**Kick-off memo: firefighting hexacopter drone**

City brigades lose time on window fires that no ladder can reach from the street. They want a heavy-lift hexacopter that flies up to the window and blows dry powder into the room. We plan 150 a year, with an aim of EUR 18,000 for parts and assembly.

**Flight**
- Wheelbase 1,900 mm, the class our flight settings and crew training cover.
- Payload 20 kg: 12 kg of powder, plus its vessel and all discharge gear.
- Mass without powder 44.1 kg at most, so 56.1 kg at take-off.
- Supply 45.6 V, to suit the brigades' chargers.
- Loaded hover on 7.5 kW, for 0.3 hours.

**Discharge**
- Nitrogen at 12 bar drives the powder.
- The vessel takes the brigades' M30 x 1.5 extinguisher heads, and the gauge must be readable when it is mounted.
- The nozzle works at least 2.5 m ahead of the front propeller discs, to keep the rotors away from flame and wall.
- The pilot needs a steerable zoom picture, a night picture and the distance to the wall.

**Transport and service**
- With everything fitted, it travels in a van bay 2.2 m long, 1.2 m wide and 1.1 m high.
- The crew makes it ready, and exchanges an empty powder vessel, without tools.
- A station mechanic exchanges a failed motor with hand tools and no soldering.

**Environment**
- Rain to IP43, strong sun, smoke and drifting powder.

Choice of processes and suppliers is open. Tell me early if a target conflicts with another; I would rather see a shortfall reported than hidden.

## Design

**What 56 kg asks of six rotors**

Each rotor lifts 56.1 × 9.81 / 6 = 92 N. On a 1,900 mm hexagon the rotor axes stand 950 mm apart, which limits the propeller. I take 34 inch (864 mm), which leaves 86 mm between tips. Induced power goes with 1/diameter, so 30 inch would need 7.5 × 34/30 = 8.5 kW and miss the target.

With 34 inch, the air takes 733 W per rotor, 4.4 kW in all. At an assumed 59 % from battery to air that is 7.5 kW. With 70 % in the propeller, the shaft needs 733 / 0.7 / 262 rad/s = 4.0 N m at 2,500 rpm. The chosen 100 mm outrunner gives 5 N m continuously and 8 N m at peak, so peak thrust is about 183 N. It drives directly, without a reducer, on two 6001 bearings.

**Arms that close under thrust**

The van's width rules out fixed arms. A fold about an upright pin would put the thrust moment across the pin. I fold the arms downward, with the pin 13 mm below the arm's axis: thrust then presses the upper faces together. At the seam the moment is 183 × 0.537 = 98 N m; I design for 150 N m, which puts about 5 kN on the pin.

An over-centre latch on top carries only the arm's weight: about 10.3 N m over 42 mm, or 245 N. Disc springs hold it with 530 N. A hard landing can push the plunger back 0.3 mm, and then the cam rests on the solid catch.

A released arm would swing into its stop. Two friction pads brake it: 2 × 640 N × 0.4 × 13.5 mm = 6.9 N m, or 11 J over the quarter turn, against an estimated 10.3 J. The hinge halves are milled 7075, the pin is hardened stainless steel and its bush is bronze.

Each arm's two tubes are 40 × 1.5 mm in roll-wrapped carbon. At the outermost top rivet hole in the root socket, 126 N m on a net 1,569 mm³ gives 80 MPa. The same tubes in 6061 would cost less but weigh 0.9 kg more over six arms, and the aircraft is too heavy as it is. Carbon needs more care at rivets and clamps: the rivets are stainless steel; they and the motor sleeves' spring pins, which are of plain steel, are set wet with epoxy, and a film of epoxy in the sleeves keeps the carbon off the aluminium. The notch at the hole's edge comes on top and must be worked out for the layup. A load test must still prove these joints. In the body plates the cost aim decided for aluminium; the check below reopens that.

In the van, a jolt of 3 g turns a stowed blade with 0.08 kg × 29 m/s² × 0.17 m = 0.4 N m, and its friction washers hold only about 0.3. A 650 mm strap therefore ties both blades to their arm. In flight it is wound round the tube, inboard of the propeller.

**A flat body with the batteries on top**

Each arm brings 135 N m to its socket screws. One plate carrying that in bending over the socket's 60 mm width would need 7.3 mm at 250 MPa. Two 2 mm plates of 7075 with 62 mm between them carry it as 2.1 kN in their planes. The space between holds the electronics.

Three 22 Ah packs stand on a tray above, 20 mm aft of centre to balance the drawn-out lance. A hinged, vacuum-formed ASA canopy covers them. Foam closes the canopy's rim, the wall ends and the sockets' windows; membranes cover the vents.

**Twelve kilograms under the belly**

Twelve kilograms of powder at about 0.9 kg/l fill 13 litres; the vessel holds about 20, which leaves room for gas. A bottle lying along the belly would be slimmer, but powder would stay in its low side. I use a squat upright tank, 350 mm across and 270 mm high, with its outlet at the bottom.

Its two S355 halves are 2 mm thick. At a 21 bar proof test the cylinder sees 2.1 × 174 / 2 = 183 MPa and the knuckle 2.1 × 318 × 1.32 / (2 × 2) = 220 MPa, against a yield of 355. A backing ring lines up the girth weld.

The tank hangs from a bridge between two bars, which are fixed to the landing legs. Two ears hook over a fixed pin, and a ball-lock pin secures them. The gauge is read through a window in the ear.

**Reaching the window from a short van**

From its rear end beside the tank, the lance needs 3.93 m to meet the stand-off. Two sections with 0.12 m of overlap would be 2.03 m each, and the folded aircraft 2.39 m long. Three sections fit. They are carbon tubes of 24, 20 and 16 mm, since this cantilever must be light.

Gas pushes the middle section out with 1.2 MPa × 380 mm² = 456 N. Twist locks with slit rings hold about 500 N, and their shallow cones tighten under that push. A 7 mm nozzle is the throat, behind 10 mm valve and elbow bores, so nearly 10 of the 12 bar drive the jet.

The tank fills the middle, so the lance lies 213 mm to the left, seen from the front. The jet pushes back with at most 2 × 1.0 MPa × 38.5 mm² = 77 N, which turns the aircraft with 16 N m. Countering it takes 2.7 N m more from three rotors and as much less from the other three. The first three then need 6.7 N m, above the continuous 5 N m but within the 8 N m peak.

**Aiming and opening**

The camera gimbal hangs at the nose on rubber dampers. To reach 180°/s in 0.1 s:
- pan needs 0.45 kg × (0.06 m)² × 31 rad/s² = 0.05 N m, and has 0.1;
- roll needs about 0.02 N m, and has 0.06;
- tilt needs about 0.007 N m, and has 0.05.

The valve ball needs at most 543 N × 0.1 × 12 mm = 0.65 N m from gas pressure; its actuator gives 2 N m. Grit and the seats' preload will add to that: the valve must turn when full of powder, or get a stronger actuator. The lidar with night camera, the zoom camera and the aiming laser are bought.

**Making 150 a year**

- Plates and walls are laser-cut, which needs no tool. Tabs in slots locate the walls.
- Sockets, hinges and clamps are milled, with inside corners that suit a cutter. Casting dies would not pay back.
- The canopy is vacuum-formed over one raised tool. This asks for draft and rounded edges, and avoids an injection mould.
- Tank halves are spun over a mandrel, not drawn in a press tool.
- Round fittings are turned; metal tubes are sawn, and all but the mast drilled in jigs.
- The arms' carbon tubes are bought to length, then drilled and slotted in jigs with carbide tools, under extraction.

**Leads through a moving joint**

Hover draws 7,500 / 45.6, or about 165 A, at the target mass, and 175 A at the estimated one. Two copper plates distribute it to bolted lugs. Each arm's leads run inside the tube and pass the fold in two nylon-lined bores beside the tongue, with slack for folding. The powder hose has a quick coupling under the valve.

**Building and servicing it**

The bottom plate takes the sockets, bus and electronics; then come walls and top plate. Legs, hanger, nose and gimbal follow, then arms, motor pods and propellers. Tank and lance go on next. The motor leads are bolted to the bus through the open hatch, before the battery tray closes it. Canopy and mast come last.

Motor, speed controller and housing come off as one unit, with four screws and one plug.

**Check against the brief**

- 150 a year: not shown. The processes need little tooling, but their machine and assembly hours must be counted.
- Cost: not costed, so the EUR 18,000 stay open. Aluminium plate, the formed canopy and the spun tank serve it; carbon arm tubes add to it.
- Wheelbase: met, 1,900 mm.
- Payload: the empty module is an estimated 8 kg, so 20 kg with powder and no margin; to be weighed, and any excess taken off tank or lance.
- Mass without powder: missed. I estimate 46.5 kg against 44.1, with the 0.9 kg that carbon tubes save in the arms already counted. The other 2.4 kg must be sought piece by piece, body plates first.
- Supply: met, 45.6 V.
- Hover power: missed. At 58.5 kg it is 7.5 × (58.5/56.1)^1.5 = 8.0 kW. Saving the other 2.4 kg brings it to 7.5 kW with nothing in hand, so a hover test must confirm the assumed 59 %.
- Hover time: not shown. 80 % of 3,010 Wh lasts 2,408 / (7,500 × (58.5/56.1)^1.5) = 0.302 h without the electronics' draw, too close to count on before the same hover test has timed it. Saving the 2.4 kg would give 0.32 h. Without that saving, and with aluminium tubes in the arms, it would be 0.295 h.
- 12 bar: calculated; every tank is to be proof-tested.
- Extinguisher head and gauge: met, with an M30 × 1.5 neck and a 24 mm window over the 21 mm gauge.
- Nozzle stand-off: met, 2.88 m. The lance sags an estimated 80 mm.
- Pictures and distance: met in clear air by the bought 30x zoom, night camera and 100 m lidar; their sight through smoke and powder is to be tested.
- Van bay: met, 1.95 × 1.06 × 0.99 m folded with the lance on.
- No tools for set-up and tank exchange: met, with levers, straps, twist locks, pin, thumb screws and coupling.
- Motor exchange: met.
- IP43: missed as drawn. It bars a 1 mm wire, but cooling air runs through the open motors, whose covers have 5 mm slots. Their slots and vents need screens that stop such a wire, the gap between the foot and the turning ring a close lip, and the cooling a new calculation. Rain, smoke and drifting powder: to be tested. Sun: ASA is chosen for it; the packs' heat under the closed canopy must be worked out.

Weak spots: with pad friction at 0.3 the fold brake leaves about 2.2 J for the stop. The stop's horn must be calculated for that blow, and the brake get stronger springs if it would yield. The lance locks have only a tenth in hand before they self-tighten. An end stop catches a section that is drawn right out, but from further in it could shoot forward: the locks must hold the push at the tank's proof pressure, 2.1 × 380 = 798 N, in a pull test, or get larger grips. The motor leads rely on the packs' own protection. Lest a short in one arm drop the aircraft, each arm needs a fuse, and the packs' protection a delay that lets it blow first; a short on the bench and a landing with one motor off must show that this saves it. At 58.5 kg, three rotors need about 6.9 N m of their 8 N m peak during discharge, so yaw control needs a flight test. If it falls short, a narrower nozzle must weaken the jet.

Next steps, as the model below has neither the arm fuses, the motors' screens nor the last 2.4 kg of savings yet; all three hold up its release:

1. Size the arm fuses for 80 A at peak and for the packs' full short-circuit current, find them room by the bus, and set the packs' delay to suit. Then short one arm on the bench, pull-test the locks, and fly the hover, yaw and one-motor-off tests.
2. Design the motors' screens and lips, and recalculate the cooling. Cost all parts and assembly, and load-test the carbon tubes' joints at rivets and clamps.
3. Seek the other 2.4 kg. Would you, as buyer, accept what excess remains?

design.py (build123d, millimetres) builds the pieces and their assembly, and ends with product, the parts list, where each made piece names the folder of its shop programs. Its other words: bodies: what moves as one, the first standing still; joins: how the copies of a body hold; joints: a tree, each at 0 in the pose drawn; stops: copies that meet at the end of a range; followers: pushed along until they touch; springs: their two ends; cables: drawn only; order: each copy with the way it comes from, and how far; show: about six seconds of the product at work; yearly: how many are made in a year; spec: the ratings, loads, sizes and flows of such a product; drives: what moves each axis; tools: tool points with their payload; balances: it walks, flies, swims or balances. Part 1 of 5:

FILE: design.py
"""Firefighting hexacopter, 1,900 mm wheelbase, with its dry powder tank and telescopic lance. The nose points to -y."""

from functools import cache
from math import atan, cos, degrees, hypot, pi, radians, sin, sqrt, tan

from build123d import *

# Tubes are bought ground outside to h9, as their seats leave 0.1 of play. Screws in tapped metal are set with medium thread lock.

# Airframe. Along an arm, R is the distance from the centre as on a side arm.
ARM_Z = 720
ROTOR_R = 950
ROOT_R = 227
SEAM_R = 413
HEADINGS = (0, 65, 115, 180, 245, 295)  # the front and rear arms stand 25 degrees off the flight line
SPINS = (1, -1, 1, -1, 1, -1)  # 1: anticlockwise from above
PLATE_T = 2
BODY_GAP = 62
BOTTOM_Z = ARM_Z - BODY_GAP / 2 - PLATE_T
FLOOR_Z = BOTTOM_Z + PLATE_T
DECK_Z = FLOOR_Z + BODY_GAP + PLATE_T
WALL_T, WALL_SET, WALL_WING = 1.5, 2, 15
SEAL_T, SEAL_W, SEAL_PRESS = 2, 7, 0.7  # the foam between each wall's end and its socket
TAB_W, TAB_PLAY = 20, 0.3
END_TABS, SIDE_TABS = (-50, 50), (-35, 35)
VENT_X, VENT_W, VENT_H, VENT_Z = 28, 5, 16, -20
MEMBRANE = (10, 21, 0.3)  # behind each vent
HATCH = (300, 160, 20)  # length, width, y
SPACER_D = 8
EDGE_SPACERS = [(x, y) for x in (-188, 188) for y in (-85, 85)]
GROMMETS = {"gimbal": (-27, -92), "sight": (-27, -74), "zoom video": (-27, -56), "sensor": (27, -92), "night video": (27, -74), "valve": (30, 96)}  # one for each lead
GROMMET_HOLE = 14
MOTOR_LEAD, BATTERY_LEAD, PAYLOAD_LEAD, SIGNAL_LEAD = 5, 6.5, 3.5, 2.5  # outside diameters

# Threads and rivets
PITCH = {2.5: 0.45, 3: 0.5, 4: 0.7, 5: 0.8, 6: 1, 8: 1.25}
CLEAR = {2.5: 2.9, 3: 3.4, 4: 4.5, 5: 5.5, 6: 6.6, 8: 9}
RIVET_D, RIVET_HOLE, RIVET_GRIP = 4, 4.1, 3.5
LEAD_IN = 0.5
TUBE_PLAY = 0.1

# Arms
TUBE_D, TUBE_WALL = 40, 1.5
SLEEVE_D = 44
RIB_BLEND = 6.5
LUG_W, LUG_L, LUG_Z, SLIT_W, SLIT_L = 13, 8, -26, 3, 30
ROOT_W, ROOT_BACK, ROOT_BOSS, ROOT_LEDGE, ROOT_SEAT = 60, 28, 44, 8, -24
ROOT_PAD, ROOT_BEVEL, ROOT_FLANGE = 8, 6, 8.5
ROOT_SCREWS = [(x, y) for x in (-11, -23) for y in (-23, 23)]
WINDOW_D, ARM_SEAL_D, ARM_SEAL_T = 34, 42, 3  # the leads' way through the socket, and the foam that shuts it
ARM_LEADS, ANTENNA_LEAD_AT = [(-7, 0), (0, 0), (6, 0)], (6, -7)  # where the minus, plus, signal and antenna leads pass it
INNER_L, INNER_SEAT, OUTER_L, OUTER_SEAT = 78, -29, 64, 11
FOLD_BORE, FOLD_BORE_Y, FOLD_BORE_Z, LINER_BORE = 10, 13.5, 3, 9  # the leads pass the fold in lined bores on both sides of the tongue
PIN_X, PIN_Z, PIN_D, PIN_SPAN = -7.5, -13, 8, 26
PIN_HEAD, PIN_KEY, PIN_NIP = (10.5, 2.5), (4, 3.5), 0.1  # the head; its hexagon socket; how far the screw draws the fork in before it meets the pin
NOTCH_X, NOTCH_Z, NOTCH_R = -17, -5.5, 4.2  # the flats under the pin's head and screw
KNUCKLE_R, TONGUE_W, TONGUE_PLAY, BUSH_D = 7.2, 14, 0.2, 10
TONGUE_R, TONGUE_BACK = 21, 20  # from the pin
HORN_W, HORN_R, HORN_LOW, HORN_TOP = 10, 28, -4, 3.5  # the fold's stop, from the pin
HORN_WAY, HORN_WAY_Z = 14, 11  # the pocket that the horn swings into
FORK_ROOF, FORK_CORNER, LIP_X = PIN_Z + TONGUE_R + 0.5, 5.2, PIN_X + HORN_TOP
BRAKE_R, BRAKE_D, BRAKE_PAD_T, BRAKE_PLAY, BRAKE_BEVEL = 13.5, 10, 4, 0.2, 0.7  # the brake's pads, and their distance from the pin
BRAKE_STACK = TONGUE_W + 2 * (TONGUE_PLAY - BRAKE_PAD_T)  # their disc springs as fitted
LATCH_W, LATCH_Z, LINK_W, LINK_WEB, LINK_TOP, LINK_RECESS = 16, 29, 24, 5, 7.5, 0.6
LINK_X, LEVER_X = 6, -23.5
NOSE_L, NOSE_R, OVER_CENTRE = 5, 2.5, 1.2  # the lever's cam
CATCH_X, CATCH_BACK = LEVER_X + NOSE_L + NOSE_R, 0.3  # the cam bears on a sprung plunger that stands out of the catch
PLUNGER_D, PLUNGER_HEAD, PLUNGER_STEM, PLUNGER_Z, PLUNGER_PLAY, PLUNGER_TRAVEL = 10, 3.5, 5, 28, 0.1, 0.4
STACK_L, KEEPER_D, KEEPER_X = 5.5, 8, -4  # the disc springs as fitted, and the recess for the screw that keeps the plunger
STACK_X = CATCH_X + PLUNGER_HEAD + STACK_L
PLUNGER_L, PLUNGER_THREAD = KEEPER_X + PLUNGER_TRAVEL - CATCH_X, 6.5
CLICK_X, CLICK_D, CLICK_BALL, CLICK_DIMPLE, CLICK_Y = -9, 3, 2.4, 1.8, 8.8  # the ball catch that keeps the link down
HANDLE_FROM, HANDLE_TO, HANDLE_R, HANDLE_T = (-2, -1), (-30, 12.5), 32, 3.2
GRIP_GROOVES, GRIP_R, GRIP_DEPTH = (0.5, 0.68, 0.86), 1.6, 0.4  # across the lever, at these shares of its length
FOLD, LEVER_SWING, LINK_SWING = 90, 75, 90
BLADE_SWING = 93
STOW_STRAP_R, STOW_STRAP_D = SEAM_R + OUTER_L + 18, TUBE_D + 12  # the stowed blades' strap, as wound round the arm inboard of the propeller
# Blind rivets: x on the piece, and the angle round the tube from its top
ROOT_RIVETS = [(26, 90), (26, -90), (14, 0), (35, 0)]
INNER_RIVETS = [(-52, 90), (-52, -90), (-39, 0), (-70, 0)]
OUTER_RIVETS = [(45, 90), (45, -90), (28, 0)]
STUB_FROM, STUB_TO = ROOT_R + ROOT_SEAT, SEAM_R + INNER_SEAT

# Motor pod; x from the rotor's axis, z from the arm's
POD_FROM, POD_TO, TUBE_END = -47, 52, 30
SADDLE_W, SADDLE_Z, POD_SLIT = 28, 24, 2
POD_CLAMPS, POD_SLOTS, POD_HOLES = (-38, -13, 15), (-23, 24), (-10, 8)
POD_PIN, POD_PIN_L = 3.5, 45  # spring pins through sleeve and tube set the rotor's axis upright; they go in wet with epoxy, as carbon would rust bare steel
CAP_D, CAP_L, CAP_SCREW_X, CAP_FLUTES = 46, 13, 38, 6
REFLECTOR_D, REFLECTOR_H = 16, 4
LAMP_X, LAMP_W, LAMP_H = 43, 16, 16
BOX_FROM, BOX_TO, BOX_W, BOX_WALL, BOX_T, BOX_CORNER = -78, 40, 56, 2.5, 3, 3.5
BOX_Z, BOX_TOP = SADDLE_Z + BOX_T, 50
HUMP_FROM, HUMP_TO, HUMP_W, HUMP_TOP, HUMP_GROOVE, HUMP_STEP = -86, -64, 40, 60, 3, 3.5
BOX_SCREWS = [(x, y) for x in (BOX_FROM + 5, BOX_TO - 5) for y in (-BOX_W / 2 + 3, BOX_W / 2 - 3)]
FLOOR_SCREWS = [(x, y) for x in (-38, 20) for y in (-9, 9)]
LEAD_X, LEAD_L, LEAD_W = -66, 32, 18  # the leads' slot in tube and floor
ESC_FROM, ESC_TO, ESC_W, ESC_H, ESC_PAD_T = -78, -8, 34, 14, 2
ESC_Z = BOX_Z + ESC_PAD_T
ESC_EAR, ESC_EAR_TOP = 2, 10
ESC_SCREWS = [(-43, y) for y in (-21.5, 21.5)]
PHASE_X, PHASE_PITCH = 31.5, 5
PHASE_PLUG, ARM_PLUG, PLUG_DEPTH = (20, 9, 18), (20, 14, 27), 8

# Motor
MOTOR_D, FOOT_D, FOOT_H, FOOT_PCD, FOOT_PILOT, FOOT_VENTS = 100, 84, 7, 40, 32, 24
STATOR_D, STATOR_BORE, STATOR_Z, STATOR_H, SLOTS, POLES = 91, 50, 60, 17, 36, 42
AIR_GAP, MAGNET_T = 0.5, 2.5
BEARING = (12, 28, 8)  # 6001, sealed
BEARING_Z = (49, 71)
BEARING_SHOULDER, PRELOAD_H = 24, 1.2
BELL_Z, BELL_RIM, BELL_TOP, BELL_SPOKES = 80.5, 82.5, 87, 6
FOOT_WINDOWS, BELL_WINDOWS = (27.5, 38), (19, 43)  # inner and outer radius
VENT_D, VENT_UP = 3.2, 3
FAN_W, FAN_H, FAN_R, FAN_SLOT, FAN_CHANNELS = 8.5, 3, 44, 5, 12
SHAFT_HEAD, COVER_T = 15, 1

# Propeller, 34 x 11.2 inch
PROP_D, PROP_PITCH = 864, 284
HUB_L, HUB_W, HUB_JAW, HUB_POST = 82, 30, 6.5, 27
HUB_Z = BELL_TOP + COVER_T
HUB_PCD = 24
BLADE_Y, BLADE_T, BLADE_ROOT, SHIM_T = 27, 6.5, 25, 0.5
BLADE_PIN, BLADE_PIN_HEAD, WAVE_GAP = 8, (12, 1.5), 0.7
HUB_H = HUB_JAW + BLADE_T + 2 * SHIM_T + WAVE_GAP
BLADE_Z = HUB_Z + HUB_JAW + SHIM_T + BLADE_T / 2
PROP_CAP_T, PROP_CAP_H, PROP_CAP_SEAT, PROP_CAP_POCKET = 2.5, 7, 3.1, 12
# radius, leading edge ahead of the pivot, chord, thickness, share of the full pitch angle
BLADE_ROWS = [(40, 12, 24, 6, 0), (48, 13, 26, 6, 0), (70, 22, 52, 6.5, 0.2), (100, 32, 80, 7, 0.4), (135, 37, 87, 7, 0.5), (200, 36, 81, 6, 0.7),
              (280, 33, 69, 4.5, 0.9), (360, 29, 56, 3.5, 1), (420, 25, 46, 2.5, 1), (PROP_D / 2, 24, 43, 1.6, 1)]

# Canopy; heights above the top plate
CANOPY_H, CANOPY_BAND, CANOPY_WALL, CANOPY_EDGE, CANOPY_RIM = 154, 62, 2, 5, 2.8
CANOPY_DRAFT, CANOPY_END_LEAN, CANOPY_SIDE_LEAN = 3, 26, 22
SHOULDER_X, SHOULDER_SLOPE = 115, 17
CHANNEL_Z, CHANNEL_W, CHANNEL_Y, CHANNEL_FLARE, SCOOP_SLOPE = 140, 108, 120, 42, 28
CREASE_Z, CREASE_H = 86, 7
HINGE_X, HINGE_W, HINGE_RIVET, LEAF_T, HINGE_OUT = 96, 36, 11, 1.5, 4.5
LEAF_L, LEAF_RIVET_Z, LEAF_RIVET_Y, STUD_Z = 23, 12, 17, 24
CANOPY_SWING = 100
HASP_L, HASP_TIP, HASP_TURN = 33, 13, 40
GASKET_W, GASKET_T, LEAF_GASKET_T = 6, 4, 2

# Batteries and electronics
PACK = (92, 200, 124)
PACK_PITCH, PACK_Y, PAD_T = 98, 20, 3  # set back to balance the drawn-out lance
PACK_Z = DECK_Z + PLATE_T + PAD_T
TRAY = (316, 238)
PACK_STOP, PACK_STOP_T, PACK_STOP_L, PACK_STOP_Y = 15, 2, 264, PACK[1] / 2 + PAD_T
TRAY_SCREW = (72, 111)
TRAY_SCREWS = [(sx * TRAY_SCREW[0], PACK_Y + sy * TRAY_SCREW[1]) for sx in (-1, 1) for sy in (-1, 1)]
STRAP_W, STRAP_T, STRAP_Y = 25, 1.2, (PACK_Y - 45, PACK_Y + 45)
PLUG_XS, PLUG_Y, PLUG_BODY, PLUG_SCREW, PLUG_GRIP = (-58, 0, 58), 149, (36, 18), 23, 0.02  # QS8
PLUG_NOSE, PLUG_POLES, PLUG_TOP = (31, 13, 14), 16, 40
BUS_AF, BUS_T, BUS_RISE = 96, 2, 9
BUS_POSTS = [(x, y) for x in (-31, 31) for y in (-14, 14)]
BUS_Z = [FLOOR_Z + BUS_RISE + k * (BUS_RISE + BUS_T) for k in range(3)]  # minus plate, plus plate, controller deck
BUS_AZIMUTHS = (0, 45, 135, 180, 225, 315)
ARM_TAB, MAIN_TAB = (57, 8, 12), (75, 11, 18)  # the screw's distance from the centre and from the tab's line, and the tab's width
ARM_LUG, MAIN_LUG = (4, 8, 1, 6, 14), (6, 15, 2.5, 12, 29)  # thread, the palm's width and thickness, the barrel's diameter, and its end from the screw
CLINCH = {4: (5.4, 7.9, 2), 6: (8.7, 11, 4)}  # shank, body and height of a self-clinching nut
PILOT = (44, 72, 20)
BOARD, BOARD_Y, BOARD_T, BOARD_RISE = (100, 60), -136, 1.6, 8
BOARD_HOLES = [(x, y) for x in (-45, 45) for y in (-25, 25)]
BOARD_PLUGS = {"supply": (33, 22), "pilot": (0, 23), "radio": (-27, 23), "gimbal": (-44, 6), "sensor": (44, 6), "sight": (-44, -11), "valve": (44, -11)}
CONVERTER, CONVERTER_AT = (58, 40, 22), (128, 48)
RADIO, RADIO_AT = (58, 40, 16), (-128, 48)
VIDEO_PLUG, VIDEO_SOCKETS = (13, 9, 10), (-18, -1)
UNIT_HOLES, UNIT_THREAD = [(-22, -13), (22, 13)], 5  # tapped M3 under converter and radio
MODULE, MODULES_AT, MODULE_HOLES = (44, 24, 14), [(-165, -48), (165, -48)], [(-16, 0), (16, 0)]
UNIT_SCREWS = [(at[0] + x, at[1] + y) for places, pattern in (((CONVERTER_AT, RADIO_AT), UNIT_HOLES), (MODULES_AT, MODULE_HOLES)) for at in places for x, y in pattern]

# Mast and antennas
MAST_AT, MAST_D, MAST_TOP, MAST_HEAD, MAST_FOOT = (242, 52), 8, 988, 60, 22
ANTENNA_R, ANTENNA_Y, ANTENNA_DROP = 320, 58, 178
BAND_L, BAND_EAR, BAND_GAP, BAND_BOSS, BAND_HOLE = 28, 26, 1, 28, 3.2
BAND_SCREWS = [(x, z) for x in (-10, 10) for z in (-BAND_EAR, BAND_EAR)]
BAND_HOLES = [(x, z) for x in (-3.3, 3.3) for z in (-BAND_EAR, BAND_EAR)]
BAND_SPOTS = [(x, angle) for x in (-6, 6) for angle in (62, 118)]

# Landing gear. On a leg, z runs up the tube and x toward the middle.
LEG_D, LEG_WALL, LEG_LEAN, LEG_Y = 30, 1, 20, 110
RING_D, RING_H = 35, 18
SKID_X, SKID_Z, SKID_D, SKID_L = 375, 22, 20, 720
SKID_WALL, SKID_SLEEVE_L, SKID_SLEEVE_BORE = 2, 105, SKID_D + TUBE_PLAY
TEE_H, TEE_SEAT, TEE_R = 52, 14, 12.5
SOCKET_L, SOCKET_SEAT, SOCKET_STEP, SOCKET_BOLT = 56, -9, -14, -42
SOCKET_FLANGE = (46, 52)
SOCKET_SCREWS = [(x, y) for x in (-16.5, 16.5) for y in (-20.5, 20.5)]
BAR_CLAMP_Z, SPARE_Z, BRACE_CLAMP_Z = 553, 385, 273
BAR_RIVETS, SHELF_T = (-8, 4), 8
FORK_W, FORK_L, FORK_SCREWS = 12, 33, [(27, -4.5), (27, 4.5)]
BRACE_D, BRACE_WALL, BRACE_END_D, BRACE_END_L, BRACE_SEAT, BRACE_X = 14, 1, 18, 22, 18, 226

# Tank and its hanger
TANK_D, TANK_H, TANK_Z, TANK_WALL, TANK_CROWN, TANK_KNUCKLE, TANK_FLAT = 350, 270, 400, 2, 320, 63, 23
BACKING_W, BACKING_T, BACKING_PLAY = 16, 1, 0.1  # the ring behind the girth weld
BOSS_D, BOSS_SPIGOT, NECK_H, OUTLET_H = 42, 36, 14, 22
OUTLET_SEAL, OUTLET_RECESS = (22, 2), (26.2, 1.55)  # the O-ring is squeezed by 22 % and fills 77 % of its recess
UNION_H, UNION_STUD, VALVE_STUD = 13, 12, 9
G12, G38, G38_CORE = 20.955, 16.662, 15.25  # ISO 228 pipe threads
BAR_Z, BAR_T, BAR_W, BAR_END, BAR_SCREW = 545, 8, 18, 160, (152, 7)
HANGER_W, HANGER_L, HANGER_TOP, HANGER_T = 114, 320, 611, 3
HANGER_SCREWS, SPINE_BOLTS = (-49, -38, 38, 49), (-138, -70, 70, 138)
SPINE = (20, 30, 1.5)
SPINE_Z = HANGER_TOP - HANGER_T - SPINE[1] / 2
EAR_X, EAR_T, EAR_L, HANG_Y, HANG_PIN = 24, 4, 56, 17, 8
EAR_HOLE, HOOK_LIP, GAUGE_D, GAUGE_Z = 8.4, 2.5, 21, 14
TANK_PIN_GRIP = 60  # the stock grip next above the width over the coated ears
STAY_W, STAY_T, STAY_CLAMP_X, STAY_FOOT, STAY_SCREW = 90, 2, 26, 9.5, 14
VALVE_Z, VALVE_END, COUPLING_L, BORE_D = 200, 146, 50, 10
ELBOW_D, ELBOW_BEND, ELBOW_COLLAR, BARB_L = 14, 12, 3, 22
ELBOW_REACH, BARB_TO = ELBOW_COLLAR + ELBOW_BEND, ELBOW_BEND + BARB_L
HOSE_D, HOSE_BORE = 17, 12

# Lance; z runs forward from the outer tube's rear end
LANCE_X, LANCE_Y, LANCE_Z, LANCE_LUG = -213, 180, 348, 19  # 5 clear of the folded front arm
LANCE_DS, LANCE_WALL, LANCE_STROKE = (24, 20, 16), 1, 1360
LANCE_ENDS = (1478, 1527, 1581)
COLLARS = ((1453, 1495), (1507, 1544), (1556, 1596))
COLLAR_DS = ((28, 29), (27, 25), (24, 19))
LOCK_THREADS, LOCK_NOSE, LOCK_NUT_L, LOCK_RING_L, LOCK_CONE, LOCK_SLIT = (26, 22), 11, 20.5, 7, 6, 2  # the twist locks, pitch 1
LOCK_GRIP, LOCK_LIP = LOCK_NOSE - 1.5, LOCK_NUT_L - 1
LOCK_TAP = LOCK_NOSE + 0.5  # the nut's thread lets it run up to the collar's shoulder
LOCK_SPRING_W, LOCK_SPRING_L = 1.5, LOCK_LIP - LOCK_GRIP - LOCK_RING_L
TAIL_L, TAIL_LAP, GUIDE_L, GUIDE_PLAY = 14, 15, 20, 0.2
PISTON_L, PISTON_CORD, PISTON_GROOVE = 8, 1.5, (1.25, 2)  # the groove's depth under the bore, and its width
PISTON_BORES, JET_D, JET_CONE = {1: 16, 2: 12}, 7, 60  # the jet is the throat of the whole line
LANCE_STARTS = (0, TAIL_LAP + PISTON_L, TAIL_LAP + 2 * PISTON_L)
LANCE_BORES = [d - 2 * LANCE_WALL for d in LANCE_DS]
SIGHT_AT, SIGHT_Y, SIGHT_L, SIGHT_D, SIGHT_HEAD = (10, 32), -470, 170, 26, 35
SIGHT_CLAMP_Y, SIGHT_CLAMP_L = -392, 28

# Nose: sensor box and gimbal. The gimbal's pieces stand round the point where its three axes cross.
NOSE_T, NOSE_W, NOSE_SCREWS = 4, 60, (-20, 20)
NOSE_Z = BAR_Z - NOSE_T
SENSOR, SENSOR_Y = (75, 80, 40), -258
SENSOR_SCREWS = [(-20, -228), (20, -228)]
GIMBAL_Y, GIMBAL_Z = -285, 433
DAMPERS = [(x, y) for x in (-48, 48) for y in (-44, 44)]
DAMPER_HOLE, DAMPER_H = 8, 12
SPIDER_T, SPIDER_W, SPIDER_RISE = 2, 48, 9
SPIDER_Z = NOSE_Z - DAMPER_H - SPIDER_T
PAN_TOP = SPIDER_Z + SPIDER_RISE - GIMBAL_Z
PAN_MOTOR, ROLL_MOTOR, TILT_MOTOR = (36, 22, 30, 14), (30, 12, 30, 7), (27, 17, 27, 10)  # stator and rotor: diameter, length
MOTOR_GAP, GIMBAL_PCD = 0.5, 18
YAW_TOP = PAN_TOP - PAN_MOTOR[1] - MOTOR_GAP - PAN_MOTOR[3]
YAW_W, YAW_T = 17, 6
YOKE_Y, YOKE_T = 55, 5
YAW_Y = YOKE_Y + YOKE_T + ROLL_MOTOR[1] + MOTOR_GAP + ROLL_MOTOR[3]
CAMERA_X, CAMERA_W, CAMERA_L, CAMERA_WALL = 7, 54, 88, 2.5
TILT_X = CAMERA_X - CAMERA_W / 2 - TILT_MOTOR[1] - MOTOR_GAP - TILT_MOTOR[3]
PIVOT_X, PIVOT_SEAT = CAMERA_X + CAMERA_W / 2 + 1, 8.99  # bearing 684

X, Y, Z = Vector(1, 0, 0), Vector(0, 1, 0), Vector(0, 0, 1)
FROM_BASE = (Align.CENTER, Align.CENTER, Align.MIN)
CUT, KEEP = Mode.SUBTRACT, Mode.INTERSECT


def on(at, up=Z):
    return Location(Plane(origin=at, z_dir=up))


def polar(r, angle):
    return r * cos(radians(angle)), r * sin(radians(angle))


def round_tube(angle):
    """The way out from a tube that lies along x, from its top."""
    return Vector(0, sin(radians(angle)), cos(radians(angle)))


def rod(d, at, along, length, mode=Mode.ADD):
    with Locations(on(at, along)):
        Cylinder(d / 2, length, align=FROM_BASE, mode=mode)


def hole(d, at, along, depth, mouth=0):
    rod(d, at, along, depth, CUT)
    if mouth:
        with Locations(on(at, along)):
            Cone(d / 2 + mouth, d / 2, mouth, align=FROM_BASE, mode=CUT)


def tapped(m, at, along, depth):
    """A blind thread, and the core hole that runs on below it."""
    hole(m, at, along, depth)
    hole(m - PITCH[m], at, along, depth + 3 * PITCH[m])


def block(x0, x1, y0, y1, z0, z1, mode=Mode.ADD):
    with Locations(((x0 + x1) / 2, (y0 + y1) / 2, (z0 + z1) / 2)):
        Box(x1 - x0, y1 - y0, z1 - z0, mode=mode)


def outline(points, plane=Plane.XY):
    """A sketch through corners (u, v), or (u, v, radius) where one is rounded."""
    with BuildSketch(plane) as sketch:
        corners = [p[:2] for p in points]
        turn = sum(a[0] * b[1] - b[0] * a[1] for a, b in zip(corners, corners[1:] + corners[:1]))
        Polygon(*(corners if turn > 0 else corners[::-1]), align=None)
        for u, v, *radius in points:
            if radius and radius[0]:
                fillet(sketch.vertices().sort_by_distance((u, v, 0))[0], radius[0])
    return sketch.sketch


def both_sides(half):
    """The corners of an outline that is symmetric about u = 0."""
    return list(half) + [(-p[0], *p[1:]) for p in half[::-1] if p[0]]


def turned(points, mode=Mode.ADD):
    """Revolves corners (diameter, z) about z."""
    revolve(outline([(p[0] / 2, *p[1:]) for p in points], Plane.XZ), Axis.Z, mode=mode)


def corners_on(sketch, radius, centre=(0, 0), where=lambda v: True):
    return [v for v in sketch.vertices() if abs(hypot(v.X - centre[0], v.Y - centre[1]) - radius) < 0.001 and where(v)]


# Where the arms, the body's corners and the legs lie
ARMS = [Pos(*polar(ROTOR_R, 60 * k), ARM_Z) * Rot(0, 0, heading) * Pos(-ROTOR_R, 0, 0) for k, heading in enumerate(HEADINGS)]
ROOTS = [arm * Pos(ROOT_R, 0, 0) for arm in ARMS]
SEAMS = [arm * Pos(SEAM_R, 0, 0) for arm in ARMS]
PODS = [arm * Pos(ROTOR_R, 0, 0) for arm in ARMS]


def point(place, *at):
    return (place * Pos(*at)).position


def way(place, along):
    return point(place, *along) - place.position


BODY_QUARTER = [tuple(point(ROOTS[k], 0, y, 0))[:2] for k, y in ((0, ROOT_W / 2), (1, -ROOT_W / 2), (1, ROOT_W / 2 + WALL_WING))]
BODY_OUTLINE = both_sides([(x, -y) for x, y in BODY_QUARTER[::-1]] + BODY_QUARTER)
END_X, END_Y = BODY_QUARTER[2]
WING_ANGLE = 90 - HEADINGS[1]
SIDE_L = (Vector(BODY_QUARTER[1]) - Vector(BODY_QUARTER[0])).length
END_WALLS = [Rot(0, 0, turn) * Pos(0, -END_Y + WALL_SET, ARM_Z) for turn in (0, 180)]
SIDE_LEAN = degrees(atan((BODY_QUARTER[0][0] - BODY_QUARTER[1][0]) / (BODY_QUARTER[1][1] - BODY_QUARTER[0][1])))
# How far a side wall stops short of the side socket's corner and of the corner socket's, so that its inner edge presses the foam
WALL_SHORT = [(SEAL_T - SEAL_PRESS + (WALL_SET + WALL_T) * sin(radians(lean))) / cos(radians(lean)) for lean in (SIDE_LEAN, HEADINGS[1] - SIDE_LEAN)]
SIDE_WALLS = []
for sx, sy in ((1, 1), (-1, 1), (-1, -1), (1, -1)):
    a, b = (Vector(sx * x, sy * y, ARM_Z) for x, y in BODY_QUARTER[:2])
    SIDE_WALLS.append(Location(Plane(origin=(a + b) / 2 - (b - a).normalized() * (WALL_SHORT[1] - WALL_SHORT[0]) / 2, x_dir=(b - a) * sx * sy)) * Pos(0, WALL_SET, 0))

LEAN_SIN, LEAN_COS, LEAN_TAN = sin(radians(LEG_LEAN)), cos(radians(LEG_LEAN)), tan(radians(LEG_LEAN))
# front left, rear left, front right, rear right
LEGS = [Pos(side * SKID_X, y, SKID_Z) * Rot(0, 0, 90 + 90 * side) * Rot(0, LEG_LEAN, 0) for side in (-1, 1) for y in (-LEG_Y, LEG_Y)]


def up_leg(z):
    """How far up a leg the height z lies."""
    return (z - SKID_Z) / LEAN_COS


def level(inward, up):
    """On a leg: x and z of the point that lies so far inward on the level, and so far straight up."""
    return inward * LEAN_COS - up * LEAN_SIN, inward * LEAN_SIN + up * LEAN_COS


LEG_TOP = up_leg(BOTTOM_Z)
LEG_TOP_X = SKID_X - LEG_TOP * LEAN_SIN
LANCE_OFF, LANCE_UP = level(SKID_X + LANCE_X, LANCE_Z - SKID_Z)
BRACE_Z = BRACE_CLAMP_Z - FORK_SCREWS[0][0] * LEAN_SIN
STAY_Z = BRACE_Z - STAY_FOOT - STAY_T
BAR_Y = HANGER_L / 2 - HANGER_T
TANK_HALF = TANK_H / 2 - TANK_CROWN + sqrt(TANK_CROWN**2 - TANK_FLAT**2)
OUTLET_Z = TANK_Z - TANK_HALF - OUTLET_H
LANCE = Pos(LANCE_X, LANCE_Y, LANCE_Z) * Rot(90, 0, 0)
GIMBAL = Pos(0, GIMBAL_Y, GIMBAL_Z)
HINGE_AT = (0, -END_Y - HINGE_OUT, DECK_Z + LEAF_T)


# Standard parts


def hex_socket(across, z, depth):
    with BuildSketch(Plane.XY.offset(z)) as key:
        RegularPolygon(across / 2, 6, major_radius=False)
    extrude(key.sketch, amount=-depth, mode=CUT)


@cache
def make_button_screw(m, length):
    """ISO 7380"""
    head, high, key = {2.5: (4.7, 1.4, 1.5), 3: (5.7, 1.65, 2), 4: (7.6, 2.2, 2.5), 5: (9.5, 2.75, 3), 6: (10.5, 3.3, 4)}[m]
    with BuildPart() as screw:
        turned([(0, -length), (m, -length), (m, 0), (head, 0), (head, 0.15 * high), (0.9 * head, 0.45 * high), (0.5 * head, high), (0, high)])
        hex_socket(key, high, 0.6 * high)
    return screw.part


@cache
def make_cap_screw(m, length):
    """ISO 4762"""
    head, key = {3: (5.5, 2.5), 4: (7, 3)}[m]
    with BuildPart() as screw:
        turned([(0, -length), (m, -length), (m, 0), (head, 0), (head, 0.9 * m), (0.9 * head, m), (0, m)])
        hex_socket(key, m, m / 2)
    return screw.part


@cache
def make_sunk_screw(length):
    """ISO 10642, M3"""
    with BuildPart() as screw:
        turned([(0, -length), (3, -length), (3, -1.86), (6.72, 0), (0, 0)])
        hex_socket(2, 0, 1.1)
    return screw.part


def make_thumb_screw(length):
    """DIN 464, M3"""
    with BuildPart() as screw:
        turned([(0, -length), (3, -length), (3, 0), (6, 0), (6, 5), (12, 5), (12, 7.5, 0.5), (0, 7.5)])
    return screw.part


@cache
def make_clinch_nut(m):
    shank, body, high = CLINCH[m]
    with BuildPart() as nut:
        turned([(m, -0.9), (shank, -0.9), (shank, 0), (body, 0), (body, high), (m, high)])
    return nut.part


@cache
def make_nut(m):
    """ISO 10511 lock nuts, and the thin nut M10 x 1"""
    across, body, high = {3: (5.5, 2.4, 4), 4: (7, 3.2, 5), 10: (16, 5, 5)}[m]
    with BuildPart() as nut:
        with BuildSketch():
            RegularPolygon(across / 2, 6, major_radius=False)
        extrude(amount=body)
        rod(0.9 * across, (0, 0, 0), Z, high)
        hole(m, (0, 0, 0), Z, high)
    return nut.part


@cache
def make_ring(outside, bore, length):
    """Plain washers, bearing rings, standoffs and sleeves."""
    with BuildPart() as ring:
        rod(outside, (0, 0, 0), Z, length)
        hole(bore, (0, 0, 0), Z, length)
    return ring.part


def make_blind_rivet():
    """ISO 15977, as set"""
    with BuildPart() as rivet:
        turned([(2, 1.2), (4.5, 1.2), (7.5, 0.4), (7.5, 0), (RIVET_D, 0), (RIVET_D, -RIVET_GRIP - 0.1), (5.4, -RIVET_GRIP - 0.6), (5.4, -RIVET_GRIP - 1.6),
                (3.4, -RIVET_GRIP - 2.6), (0, -RIVET_GRIP - 2.6), (0, -2), (2, -2)])
    return rivet.part


def make_latch_rivet():
    with BuildPart() as rivet:
        half = [(RIVET_D, 0), (7, 0), (5.6, 1.5), (3, 2.2), (0, 2.4)]
        turned(half + [(d, -LINK_W - z) for d, z in half[::-1]])
    return rivet.part


@cache
def make_o_ring(bore, cord):
    with BuildPart() as ring:
        Torus((bore + cord) / 2, cord / 2)
    return ring.part


def keyed(width, depth, plane, grip=0):
    """A plug's nose; one corner is cut off, as the key."""
    w, d = width / 2 + grip, depth / 2 + grip
    return outline([(-w, -d), (w, -d), (w, d - depth / 3), (w - depth / 3, d), (-w, d)], plane)


# Arms


def sleeve_section(top=0):
    """Across a tube clamp: the ring, the rib below that keeps the clamp's lug, and the rib on top that keeps the latch."""
    with BuildSketch(Plane.YZ) as section:
        Circle(SLEEVE_D / 2)
        Rectangle(LUG_W, LUG_L / 2 - LUG_Z, align=(Align.CENTER, Align.MAX))
        if top:
            Rectangle(LATCH_W, top, align=(Align.CENTER, Align.MIN))
        fillet(corners_on(section, SLEEVE_D / 2, where=lambda v: abs(v.X) < LATCH_W), RIB_BLEND)
    return section.sketch


def lug_profile(x):
    """The clamp's lug from the side, round about its screw."""
    with BuildSketch() as lug:
        with Locations((x, LUG_Z)):
            Circle(LUG_L / 2)
            Rectangle(LUG_L, LUG_L, align=(Align.CENTER, Align.MIN))
    return lug.sketch


def slit_clamp(end, inward):
    """Slits the sleeve from its end, and drills the lug: clear on one side, M3 on the other."""
    with BuildSketch(Plane.XY.offset(-TUBE_D / 2 + 1)) as slit:
        with Locations((end, 0)):
            SlotOverall(2 * SLIT_L, SLIT_W)
    extrude(slit.sketch, amount=-12, mode=CUT)
    # The lug's flanks are flat up to the sleeve, to seat the screw's head
    for side in (1, -1):
        block(*sorted((end, end + inward * LUG_L)), *sorted((side * LUG_W / 2, side * LUG_W)), LUG_Z, -SLEEVE_D / 2, CUT)
    clamp_holes(end + inward * LUG_L / 2)


def clamp_holes(x):
    hole(CLEAR[3], (x, 0, LUG_Z), -Y, LUG_W)
    hole(3, (x, 0, LUG_Z), Y, LUG_W)


def rivet_holes(rivets, shift=0):
    for x, angle in rivets:
        hole(RIVET_HOLE, Vector(x + shift, 0, 0) + round_tube(angle) * (SLEEVE_D / 2 + 1), -round_tube(angle), 6)


def root_socket(pad):
    half = BODY_GAP / 2
    with BuildPart() as socket:
        extrude(sleeve_section(), amount=ROOT_BOSS)
        with BuildSketch(Plane.XZ):
            Rectangle(ROOT_BOSS, SLEEVE_D, align=(Align.MIN, Align.CENTER))
            add(lug_profile(ROOT_BOSS - LUG_L / 2))
        extrude(amount=SLEEVE_D, both=True, mode=KEEP)
        block(-ROOT_FLANGE, 0, -ROOT_W / 2, ROOT_W / 2, -half, half)
        if pad:
            with BuildPart():
                block(0, pad, -ROOT_W / 2, ROOT_W / 2, -half, half)
                chamfer(faces().sort_by(Axis.X)[-1].edges(), ROOT_BEVEL)
        # Ring and ledges between the plates
        with BuildSketch(Plane.YZ) as ledges:
            Circle(half - ROOT_LEDGE + 0.5)
            with Locations((0, half - ROOT_LEDGE / 2), (0, ROOT_LEDGE / 2 - half)):
                Rectangle(ROOT_W, ROOT_LEDGE)
            fillet(corners_on(ledges, half - ROOT_LEDGE + 0.5, where=lambda v: abs(v.Y) > 1), 3.5)
        extrude(amount=-ROOT_BACK)
        hole(TUBE_D + TUBE_PLAY, (ROOT_BOSS, 0, 0), -X, ROOT_BOSS - ROOT_SEAT, LEAD_IN)
        hole(WINDOW_D, (-ROOT_BACK, 0, 0), X, ROOT_BACK, LEAD_IN)
        slit_clamp(ROOT_BOSS, -1)
        rivet_holes(ROOT_RIVETS)
        for x, y in ROOT_SCREWS:
            for side in (1, -1):
                hole(4, (x, y, side * half), -side * Z, ROOT_LEDGE + 0.5)
    return socket.part


def make_corner_socket():
    return root_socket(0)


def make_side_socket():
    return root_socket(ROOT_PAD)


def stub_tube(antenna):
    with BuildPart() as tube:
        rod(TUBE_D, (0, 0, 0), X, STUB_TO - STUB_FROM)
        hole(TUBE_D - 2 * TUBE_WALL, (0, 0, 0), X, STUB_TO - STUB_FROM)
        rivet_holes(ROOT_RIVETS, ROOT_R - STUB_FROM)
        rivet_holes(INNER_RIVETS, SEAM_R - STUB_FROM)
        if antenna:
            hole(9, (ANTENNA_R - STUB_FROM, 0, 0), Y, TUBE_D)  # for the antenna's lead
    return tube.part


def make_stub_tube():
    return stub_tube(False)


def make_side_stub_tube():
    return stub_tube(True)


ARM_FROM = SEAM_R + OUTER_SEAT
ARM_L = ROTOR_R + TUBE_END - ARM_FROM


def make_arm_tube():
    with BuildPart() as tube:
        rod(TUBE_D, (0, 0, 0), X, ARM_L)
        hole(TUBE_D - 2 * TUBE_WALL, (0, 0, 0), X, ARM_L)
        rivet_holes(OUTER_RIVETS, -OUTER_SEAT)
        for x in POD_HOLES:
            hole(POD_PIN, (ROTOR_R + x - ARM_FROM, -TUBE_D, 0), Y, 2 * TUBE_D)
        with BuildSketch():
            with Locations((ROTOR_R + LEAD_X - ARM_FROM, 0)):
                RectangleRounded(LEAD_L, LEAD_W, 5)
        extrude(amount=TUBE_D, mode=CUT)
    return tube.part


def lead_bores(seat):
    """From the seam to the tube's seat, with a chamfer at both mouths."""
    for y in (-FOLD_BORE_Y, FOLD_BORE_Y):
        for start, end in ((0, seat), (seat, 0)):
            hole(FOLD_BORE, (start, y, FOLD_BORE_Z), X * (end - start), abs(seat), LEAD_IN)


def make_lead_liner(length):
    """Nylon tube, bonded in and eased at both mouths: the leads slide in it as the arm folds, and touch no metal"""
    half = [(FOLD_BORE - 0.05, 0), (LINER_BORE + 0.6, 0), (LINER_BORE, 1)]
    with BuildPart() as liner:
        turned(half + [(d, length - z) for d, z in half[::-1]])
    return liner.part


def make_inner_hinge():
    """The fixed half of the fold: fork below, the latch's catch on top. Thrust presses its face at x = 0 on the outer half.
    The fork's cheeks are the brake's track, and the folded arm's horn lies against the lip at the end of the fork's roof."""
    r, top = SLEEVE_D / 2, LATCH_Z + LINK_WEB
    face, cheek, back = CATCH_X + CATCH_BACK, TONGUE_W / 2 + TONGUE_PLAY, INNER_SEAT - FORK_CORNER
    with BuildPart() as hinge:
        extrude(sleeve_section(top), amount=-INNER_L)
        with BuildSketch(Plane.XZ):
            add(outline([(-INNER_L, -r), (NOTCH_X, -r), (NOTCH_X, PIN_Z - KNUCKLE_R), (PIN_X, PIN_Z - KNUCKLE_R), (PIN_X, PIN_Z), (PIN_X + KNUCKLE_R, PIN_Z), (0, PIN_Z + 4), (0, top, 2),
                         (CATCH_X - 2, top), (CATCH_X - 2, r), (-INNER_L, r)]))
            with Locations((PIN_X, PIN_Z)):
                Circle(KNUCKLE_R)
            add(lug_profile(LUG_L / 2 - INNER_L))
            seat = NOSE_R + 0.1
            add(outline([(face - 8, r), (face, r, seat), (face, LATCH_Z + OVER_CENTRE + NOSE_R, seat), (face - 8, LATCH_Z + OVER_CENTRE + NOSE_R)]), mode=CUT)
        extrude(amount=SLEEVE_D, both=True, mode=KEEP)
        hole(TUBE_D + TUBE_PLAY, (-INNER_L, 0, 0), X, INNER_L + INNER_SEAT, LEAD_IN)
        lead_bores(INNER_SEAT)
        extrude(outline([(back, -cheek, FORK_CORNER), (0, -cheek), (0, cheek), (back, cheek, FORK_CORNER)], Plane.XY.offset(-r)), amount=r + FORK_ROOF, mode=CUT)
        hole(HORN_WAY, (INNER_SEAT, 0, HORN_WAY_Z), X, LIP_X - INNER_SEAT)
        for side in (1, -1):
            extrude(outline([(NOTCH_X, -r), (0, -r), (0, NOTCH_Z), (NOTCH_X, NOTCH_Z, NOTCH_R)], Plane.XZ.offset(side * PIN_SPAN / 2)), amount=side * r, mode=CUT)
        hole(PIN_D, (PIN_X, -r, PIN_Z), Y, SLEEVE_D)
        hole(PLUNGER_D + PLUNGER_PLAY, (STACK_X, 0, PLUNGER_Z), -X, STACK_X - CATCH_X + 3)
        hole(PLUNGER_STEM + PLUNGER_PLAY, (0, 0, PLUNGER_Z), -X, -STACK_X)
        hole(KEEPER_D, (0, 0, PLUNGER_Z), -X, -KEEPER_X)
        hole(CLICK_DIMPLE, (CLICK_X, LATCH_W / 2, LATCH_Z), -Y, 0.8)
        slit_clamp(-INNER_L, 1)
        rivet_holes(INNER_RIVETS)
    return hinge.part


def make_outer_hinge():
    """The folding half: tongue below, the latch's lug on top. The tongue carries the brake, and the horn that ends the fold on 65 mm2, 25 from the pin:
    230 N on the folded pod put the 5 kN proof load on the pin, and the horn yields at 450 N."""
    r, lug = SLEEVE_D / 2, LINK_WEB - 0.05
    with BuildPart() as hinge:
        extrude(sleeve_section(LATCH_Z + lug), amount=OUTER_L)
        with BuildSketch(Plane.XZ):
            Rectangle(OUTER_L, SLEEVE_D, align=(Align.MIN, Align.CENTER))
            with Locations((LINK_X, LATCH_Z)):
                Circle(lug)
                Rectangle(2 * lug, 2 * lug, align=(Align.CENTER, Align.MAX))
            add(lug_profile(OUTER_L - LUG_L / 2))
        extrude(amount=SLEEVE_D, both=True, mode=KEEP)
        with BuildSketch(Plane.XZ):
            with Locations((PIN_X, PIN_Z)):
                Circle(TONGUE_R)
                Rectangle(-PIN_X, TONGUE_R, align=(Align.MIN, Align.MIN))
                Rectangle(2 * TONGUE_R, KNUCKLE_R, align=(Align.CENTER, Align.MAX))
            with Locations((0, PIN_Z - KNUCKLE_R)):
                Rectangle(TONGUE_BACK - PIN_X, KNUCKLE_R + TONGUE_R, align=(Align.MAX, Align.MIN), mode=KEEP)
        extrude(amount=TONGUE_W / 2, both=True)
        block(PIN_X - HORN_R, PIN_X - TONGUE_BACK, -HORN_W / 2, HORN_W / 2, PIN_Z + HORN_LOW, PIN_Z + HORN_TOP)
        hole(TUBE_D + TUBE_PLAY, (OUTER_L, 0, 0), -X, OUTER_L - OUTER_SEAT, LEAD_IN)
        lead_bores(OUTER_SEAT)
        hole(BUSH_D, (PIN_X, -TONGUE_W / 2, PIN_Z), Y, TONGUE_W)
        hole(BRAKE_D + BRAKE_PLAY, (PIN_X - BRAKE_R, -TONGUE_W / 2, PIN_Z), Y, TONGUE_W)
        hole(RIVET_HOLE, (LINK_X, -LATCH_W, LATCH_Z), Y, 2 * LATCH_W)
        slit_clamp(OUTER_L, -1)
        rivet_holes(OUTER_RIVETS)
    return hinge.part


def make_hinge_bush():
    """Bonded into the tongue with retaining compound, which leaves the eye free of stress and keeps damp out of it"""
    d = BUSH_D - 0.04
    with BuildPart() as bush:
        turned([(PIN_D, 0), (d - 0.6, 0), (d, 0.5), (d, TONGUE_W - 0.5), (d - 0.6, TONGUE_W), (PIN_D, TONGUE_W)])
    return bush.part


def make_brake_pad():
    """Disc springs press two of them on the fork's cheeks with 640 N, which brakes the fold with 7 N m: that takes the 10.3 J of an arm that is let go,
    and keeps a folded arm from swinging. The fork is pressed on over their bevels; z = 0 is the steel back"""
    with BuildPart() as pad:
        turned([(0, 0), (BRAKE_D, 0), (BRAKE_D, BRAKE_PAD_T - BRAKE_BEVEL), (BRAKE_D - 2 * BRAKE_BEVEL, BRAKE_PAD_T), (0, BRAKE_PAD_T)])
    return pad.part


PIN_FIT, PIN_THREAD, PIN_L = PIN_D - 0.03, 7.5, PIN_SPAN - PIN_NIP
PIN_PILOT = (PIN_KEY[0] + 0.1, PIN_KEY[1] + 1)  # the broach's hole, with room for its chips


def hinge_pin(d, socket=True):
    head, high = PIN_HEAD
    with BuildPart() as pin:
        turned([(0, high), (head - 1, high), (head, high - 0.5), (head, 0), (d, 0), (d, (d - PIN_D + 1) / 2 - PIN_L), (PIN_D - 1, -PIN_L), (0, -PIN_L)])
        tapped(5, (0, 0, -PIN_L), Z, PIN_THREAD)
        hole(PIN_PILOT[0], (0, 0, high), -Z, PIN_PILOT[1])
        if socket:
            hex_socket(PIN_KEY[0], high, PIN_KEY[1])
    return pin.part


def make_hinge_pin():
    """Hardened and ground; it carries 5 kN at the fold's proof load of 150 N m. A key in its head holds it while its screw is tightened or undone."""
    return hinge_pin(PIN_FIT)


def make_latch_link():
    """A channel that turns on the outer half and carries the lever."""
    lever = LEVER_X - LINK_X
    with BuildPart() as link:
        extrude(outline([(lever - 4.5, -4.5, 4), (LINK_WEB, -4.5, 4), (LINK_WEB, LINK_TOP, 4), (lever - 4.5, LINK_TOP, 4)], Plane.XZ), amount=LINK_W / 2, both=True)
        half = LATCH_W / 2 + 0.2
        block(lever - 5, 6, -half, half, -5, LINK_WEB, CUT)
        extrude(outline([(lever - 6, -half), (lever + 6, -half, 3), (lever + 6, half, 3), (lever - 6, half)]), amount=LINK_TOP, mode=CUT)
        for x in (0, lever):
            hole(RIVET_HOLE, (x, -LINK_W, 0), Y, 2 * LINK_W)
        hole(CLICK_D, (CLICK_X - LINK_X, 0, 0), Y, LINK_W)
        with BuildSketch(Plane.XY.offset(LINK_TOP)):
            with Locations((lever / 2 + 3, 0)):
                RectangleRounded(16, LATCH_W - 2, 3)
        extrude(amount=-LINK_RECESS, mode=CUT)
    return link.part


def make_latch_plunger():
    """Hardened. Five pairs of disc springs press it on the lever's nose with 530 N, and still with 330 N after 0.3 of wear; z = 0 is its face"""
    with BuildPart() as plunger:
        turned([(0, 0), (PLUNGER_D - 0.6, 0), (PLUNGER_D, -0.3), (PLUNGER_D, -PLUNGER_HEAD), (PLUNGER_STEM, -PLUNGER_HEAD), (PLUNGER_STEM, 0.3 - PLUNGER_L), (PLUNGER_STEM - 0.6, -PLUNGER_L), (0, -PLUNGER_L)])
        tapped(3, (0, 0, -PLUNGER_L), Z, PLUNGER_THREAD)
    return plunger.part


def make_catch_case():
    """Of the ball catch; z = 0 is the ball's centre"""
    mouth, back = LATCH_W / 2 + 0.2 - CLICK_Y, LINK_W / 2 - CLICK_Y
    with BuildPart() as case:
        rod(CLICK_D + 0.02, (0, 0, mouth), Z, back - mouth)
        Sphere(CLICK_BALL / 2 + 0.02, mode=CUT)
        hole(CLICK_BALL + 0.04, (0, 0, 0), Z, back - 0.5)
    return case.part


def make_catch_ball():
    with BuildPart() as ball:
        Sphere(CLICK_BALL / 2)
    return ball.part

def make_latch_lever():
    """Its nose swings up past centre into the catch, and draws the two halves together. It rises 0.14 against the plunger on the way, and shuts with about 45 N."""
    with BuildPart() as lever:
        with BuildSketch(Plane.XZ) as side:
            Circle(4.2)
            with BuildLine(mode=Mode.PRIVATE) as nose:
                Line((0, 0), (NOSE_L, OVER_CENTRE))
            SlotArc(nose.edge(), 2 * NOSE_R)
            with BuildLine(mode=Mode.PRIVATE) as handle:
                RadiusArc(HANDLE_FROM, HANDLE_TO, -HANDLE_R)
            SlotArc(handle.edge(), HANDLE_T)
            fillet(corners_on(side, 4.2, where=lambda v: abs(v.Y) > 0.01), 2.6)
            with Locations(*[handle.edge() @ at + (handle.edge() % at).cross(Z) * (HANDLE_T / 2 + GRIP_R - GRIP_DEPTH) for at in GRIP_GROOVES]):
                Circle(GRIP_R, mode=CUT)
        extrude(amount=LATCH_W / 2, both=True)
        hole(RIVET_HOLE, (0, -LATCH_W, 0), Y, 2 * LATCH_W)
    return lever.part


# Motor pods


def motor_sleeve_section():
    with BuildSketch(Plane.YZ) as section:
        Circle(SLEEVE_D / 2)
        Rectangle(SADDLE_W, SADDLE_Z, align=(Align.CENTER, Align.MIN))
        Rectangle(LUG_W, LUG_L / 2 - LUG_Z, align=(Align.CENTER, Align.MAX))
        fillet(corners_on(section, SLEEVE_D / 2, where=lambda v: abs(v.Y) > 1), 1.5)
        Circle((TUBE_D + TUBE_PLAY) / 2, mode=CUT)
    return section.sketch


def make_motor_sleeve():
    r = SLEEVE_D / 2
    with BuildPart() as sleeve:
        extrude(Pos(POD_FROM, 0, 0) * motor_sleeve_section(), amount=POD_TO - POD_FROM)
        with BuildSketch(Plane.XZ):
            with Locations((0, -r)):
                Rectangle(2 * POD_TO, r, align=(Align.CENTER, Align.MAX))
            for x in POD_CLAMPS:
                add(lug_profile(x), mode=CUT)
        extrude(amount=r, both=True, mode=CUT)
        block(POD_FROM, POD_TO, -POD_SLIT / 2, POD_SLIT / 2, -2 * r, 0, CUT)
        with BuildSketch(Plane.XZ):
            with Locations(*[(x, 0) for x in POD_SLOTS]):
                SlotOverall(20, 4, rotation=90)
        extrude(amount=r, both=True, mode=CUT)
        for x in POD_HOLES:
            hole(POD_PIN, (x, -r, 0), Y, SLEEVE_D)
        hole(CLEAR[3], (CAP_SCREW_X, -r, 0), Y, SLEEVE_D)
        hole(CLEAR[6], (LAMP_X, 0, 0), -Z, SLEEVE_D)
        for x in POD_CLAMPS:
            clamp_holes(x)
        for x, y in FLOOR_SCREWS:
            hole(3, (x, y, 0), Z, SADDLE_Z)
    return sleeve.part


def make_end_cap():
    """Its spigot (z below 0) closes the sleeve and carries the lamp."""
    spigot = TUBE_END - POD_TO
    with BuildPart() as cap:
        turned([(0, 7), (31, 7), (31, spigot), (TUBE_D - 1, spigot), (TUBE_D, spigot + 0.5), (TUBE_D, 0), (CAP_D, 0), (CAP_D, CAP_L - 5), (CAP_D - 10, CAP_L),
                (28, CAP_L), (24, CAP_L - 2), (REFLECTOR_D, CAP_L - 2), (REFLECTOR_D, CAP_L - REFLECTOR_H), (0, CAP_L - REFLECTOR_H)])
        with BuildSketch(Plane.XY.offset(2)):
            with PolarLocations(CAP_D / 2 + 1, CAP_FLUTES, 30):
                RectangleRounded(8, 11, 2.6)
        extrude(amount=CAP_L, mode=CUT)
        hole(3, (0, -CAP_D / 2, CAP_SCREW_X - POD_TO), Y, CAP_D)
        hole(6, (0, 0, LAMP_X - POD_TO), X, CAP_D)
    return cap.part


def make_cap_reflector():
    r = REFLECTOR_D / 2 - 0.1
    with BuildPart() as reflector:
        with BuildSketch(Plane.XZ):
            with BuildLine():
                Polyline((r, 1), (r, 0), (0, 0), (0, REFLECTOR_H))
                TangentArc((0, REFLECTOR_H), (r, 1), tangent=(1, 0))
            make_face()
        revolve(axis=Axis.Z)
    return reflector.part


def make_arm_lamp():
    with BuildPart() as lamp:
        with BuildSketch():
            RectangleRounded(LAMP_W, LAMP_W, 3)
        extrude(amount=-LAMP_H)
        fillet(faces().sort_by(Axis.Z)[0].edges(), 2)
        rod(6, (0, 0, 0), Z, 7)
    return lamp.part


def box_outline():
    w, h, c = BOX_W / 2, HUMP_W / 2, BOX_CORNER
    half = [(BOX_TO, w - c), (BOX_TO - c, w), (BOX_FROM + c, w), (BOX_FROM, w - c), (BOX_FROM, h, 3.2), (HUMP_FROM, h, 2)]
    return outline(half + [(p[0], -p[1], *p[2:]) for p in half[::-1]])


def make_pod_floor():
    with BuildPart() as floor:
        extrude(box_outline(), amount=BOX_T)
        with BuildSketch():
            with Locations((LEAD_X, 0)):
                RectangleRounded(LEAD_L, LEAD_W, 5)
            with Locations(*BOX_SCREWS):
                Circle(CLEAR[3] / 2)
            with Locations(*[(x, side * BOX_W / 2) for x in POD_SLOTS for side in (-1, 1)]):
                RectangleRounded(9, 3, 1)
        extrude(amount=BOX_T, mode=CUT)
        for x, y in FLOOR_SCREWS:
            hole(CLEAR[3], (x, y, BOX_T), -Z, BOX_T, 1.7)
    return floor.part


def make_lead_duct():
    """Closes the gap between tube and floor; z = 0 is the tube's axis"""
    with BuildPart() as duct:
        with BuildSketch():
            RectangleRounded(LEAD_L + 4, LEAD_W + 4, 7)
            RectangleRounded(LEAD_L, LEAD_W, 5, mode=CUT)
        extrude(amount=SADDLE_Z)
        hole(TUBE_D + 0.6, (-LEAD_L, 0, 0), X, 2 * LEAD_L)
    return duct.part


FOOT_SCREWS = [polar(FOOT_PCD / 2, 45 + 90 * k) for k in range(4)]
VENT_WAYS = [Vector(*polar(1, 360 / FOOT_VENTS * (k + 0.5))) for k in range(FOOT_VENTS)]
HUB_SCREWS = [polar(HUB_PCD / 2, 45 + 90 * k) for k in range(4)]


def phase_slot(width=7):
    with BuildSketch() as slot:
        with Locations((PHASE_X, 0)):
            SlotOverall(2 * PHASE_PITCH + width, width, rotation=90)
    return slot.sketch


def make_controller_housing():
    """Open below; the motor stands on its roof and the speed controller hangs in it, so that the three come off the arm as one unit."""
    high, hump = BOX_TOP - BOX_Z, HUMP_TOP - BOX_Z
    w, h = BOX_W / 2 - BOX_WALL, HUMP_W / 2 - BOX_WALL
    post = BOX_W / 2 - 8
    with BuildPart() as housing:
        extrude(box_outline(), amount=high)
        extrude(outline([(HUMP_FROM, -HUMP_W / 2, 2), (HUMP_TO, -HUMP_W / 2), (HUMP_TO, HUMP_W / 2), (HUMP_FROM, HUMP_W / 2, 2)]), amount=hump)
        extrude(outline([(HUMP_TO, high), (HUMP_TO + 11, high), (HUMP_TO + 11, high + HUMP_STEP), (HUMP_TO, hump)], Plane.XZ), amount=HUMP_W / 2, both=True)
        half = [(BOX_TO - BOX_WALL, post, 3.2), (BOX_TO - 8, post, 2), (BOX_TO - 8, w, 3.2), (BOX_FROM + 8, w, 3.2), (BOX_FROM + 8, h, 2), (HUMP_FROM + BOX_WALL, h, 5.5)]
        extrude(outline(half + [(x, -y, r) for x, y, r in half[::-1]]), amount=high - BOX_T, mode=CUT)
        with BuildSketch():
            with Locations(((HUMP_FROM + HUMP_TO) / 2, 0)):
                RectangleRounded(HUMP_TO - HUMP_FROM - 2 * BOX_WALL, 2 * h, 5.5)
        extrude(amount=hump - BOX_WALL, mode=CUT)
        hole(FOOT_PILOT + 0.05, (0, 0, high), -Z, BOX_T, 0.3)
        extrude(phase_slot(), amount=high, mode=CUT)
        block(HUMP_TO, HUMP_TO + HUMP_GROOVE, -HUMP_W, HUMP_W, high + HUMP_STEP, hump, CUT)
        ledge = ESC_PAD_T + ESC_EAR_TOP
        for x, y in ESC_SCREWS:
            lug = [(-8, w + 1), (-8, w), (-4, w, 3.2), (-4, ESC_W / 2 + 0.5, 2), (4, ESC_W / 2 + 0.5, 2), (4, w, 3.2), (8, w), (8, w + 1)]
            extrude(outline([(x + u, v * y / abs(y), *r) for u, v, *r in lug], Plane.XY.offset(ledge)), amount=high - BOX_T - ledge)
            tapped(3, (x, y, ledge), Z, 7)
        for x, y in FOOT_SCREWS:
            hole(CLEAR[4], (x, y, high), -Z, BOX_T)
        for x, y in BOX_SCREWS:
            tapped(3, (x, y, 0), Z, 6)
    return housing.part


def make_phase_grommet():
    """Lines the phase leads' slot through the roof and the motor's foot; z = 0 is the roof's underside"""
    with BuildPart() as grommet:
        extrude(phase_slot(), amount=BOX_T + FOOT_H - 1)
        extrude(phase_slot(10), amount=-1.5)
        extrude(phase_slot(4.4), amount=BOX_T + FOOT_H, both=True, mode=CUT)
    return grommet.part


PHASE_SOCKET = Plane.YZ.offset(ESC_TO).shift_origin((ESC_TO, 0, ESC_H / 2))
ARM_SOCKET = Plane((LEAD_X, 0, 0), x_dir=X, z_dir=-Z)


def plug_nose(size, plane, grip=0):
    return keyed(size[0] - 3, size[1] - 3, plane, grip)


def make_speed_controller():
    """With a socket for the motor's plug in its end, and one for the arm's below."""
    with BuildPart() as controller:
        block(ESC_FROM, ESC_TO, -ESC_W / 2, ESC_W / 2, 0, ESC_H)
        fillet(edges().filter_by(Axis.Z), 3)
        with BuildSketch(Plane.XY.offset(ESC_EAR_TOP)):
            with Locations((ESC_SCREWS[0][0], 0)):
                SlotCenterToCenter(2 * ESC_SCREWS[1][1], 7, rotation=90)
            with Locations(*ESC_SCREWS):
                Circle(CLEAR[3] / 2, mode=CUT)
        extrude(amount=-ESC_EAR)
        extrude(plug_nose(PHASE_PLUG, PHASE_SOCKET), amount=-PLUG_DEPTH, mode=CUT)
        extrude(plug_nose(ARM_PLUG, ARM_SOCKET), amount=-PLUG_DEPTH, mode=CUT)
    return controller.part


def make_pod_plug(size):
    """z = 0 is its shoulder."""
    with BuildPart() as plug:
        add(rounded_box(size, 1.5))
        extrude(plug_nose(size, Plane.XY, PLUG_GRIP), amount=-PLUG_DEPTH)
    return plug.part


def spoked_ring(radii, spoke, turn=0):
    """The windows between six spokes."""
    with BuildSketch() as windows:
        Circle(radii[1])
        Circle(radii[0], mode=CUT)
        with PolarLocations(sum(radii) / 2, BELL_SPOKES, turn):
            Rectangle(radii[1], spoke, mode=CUT)
        fillet(windows.vertices(), 4.2)
    return windows.sketch
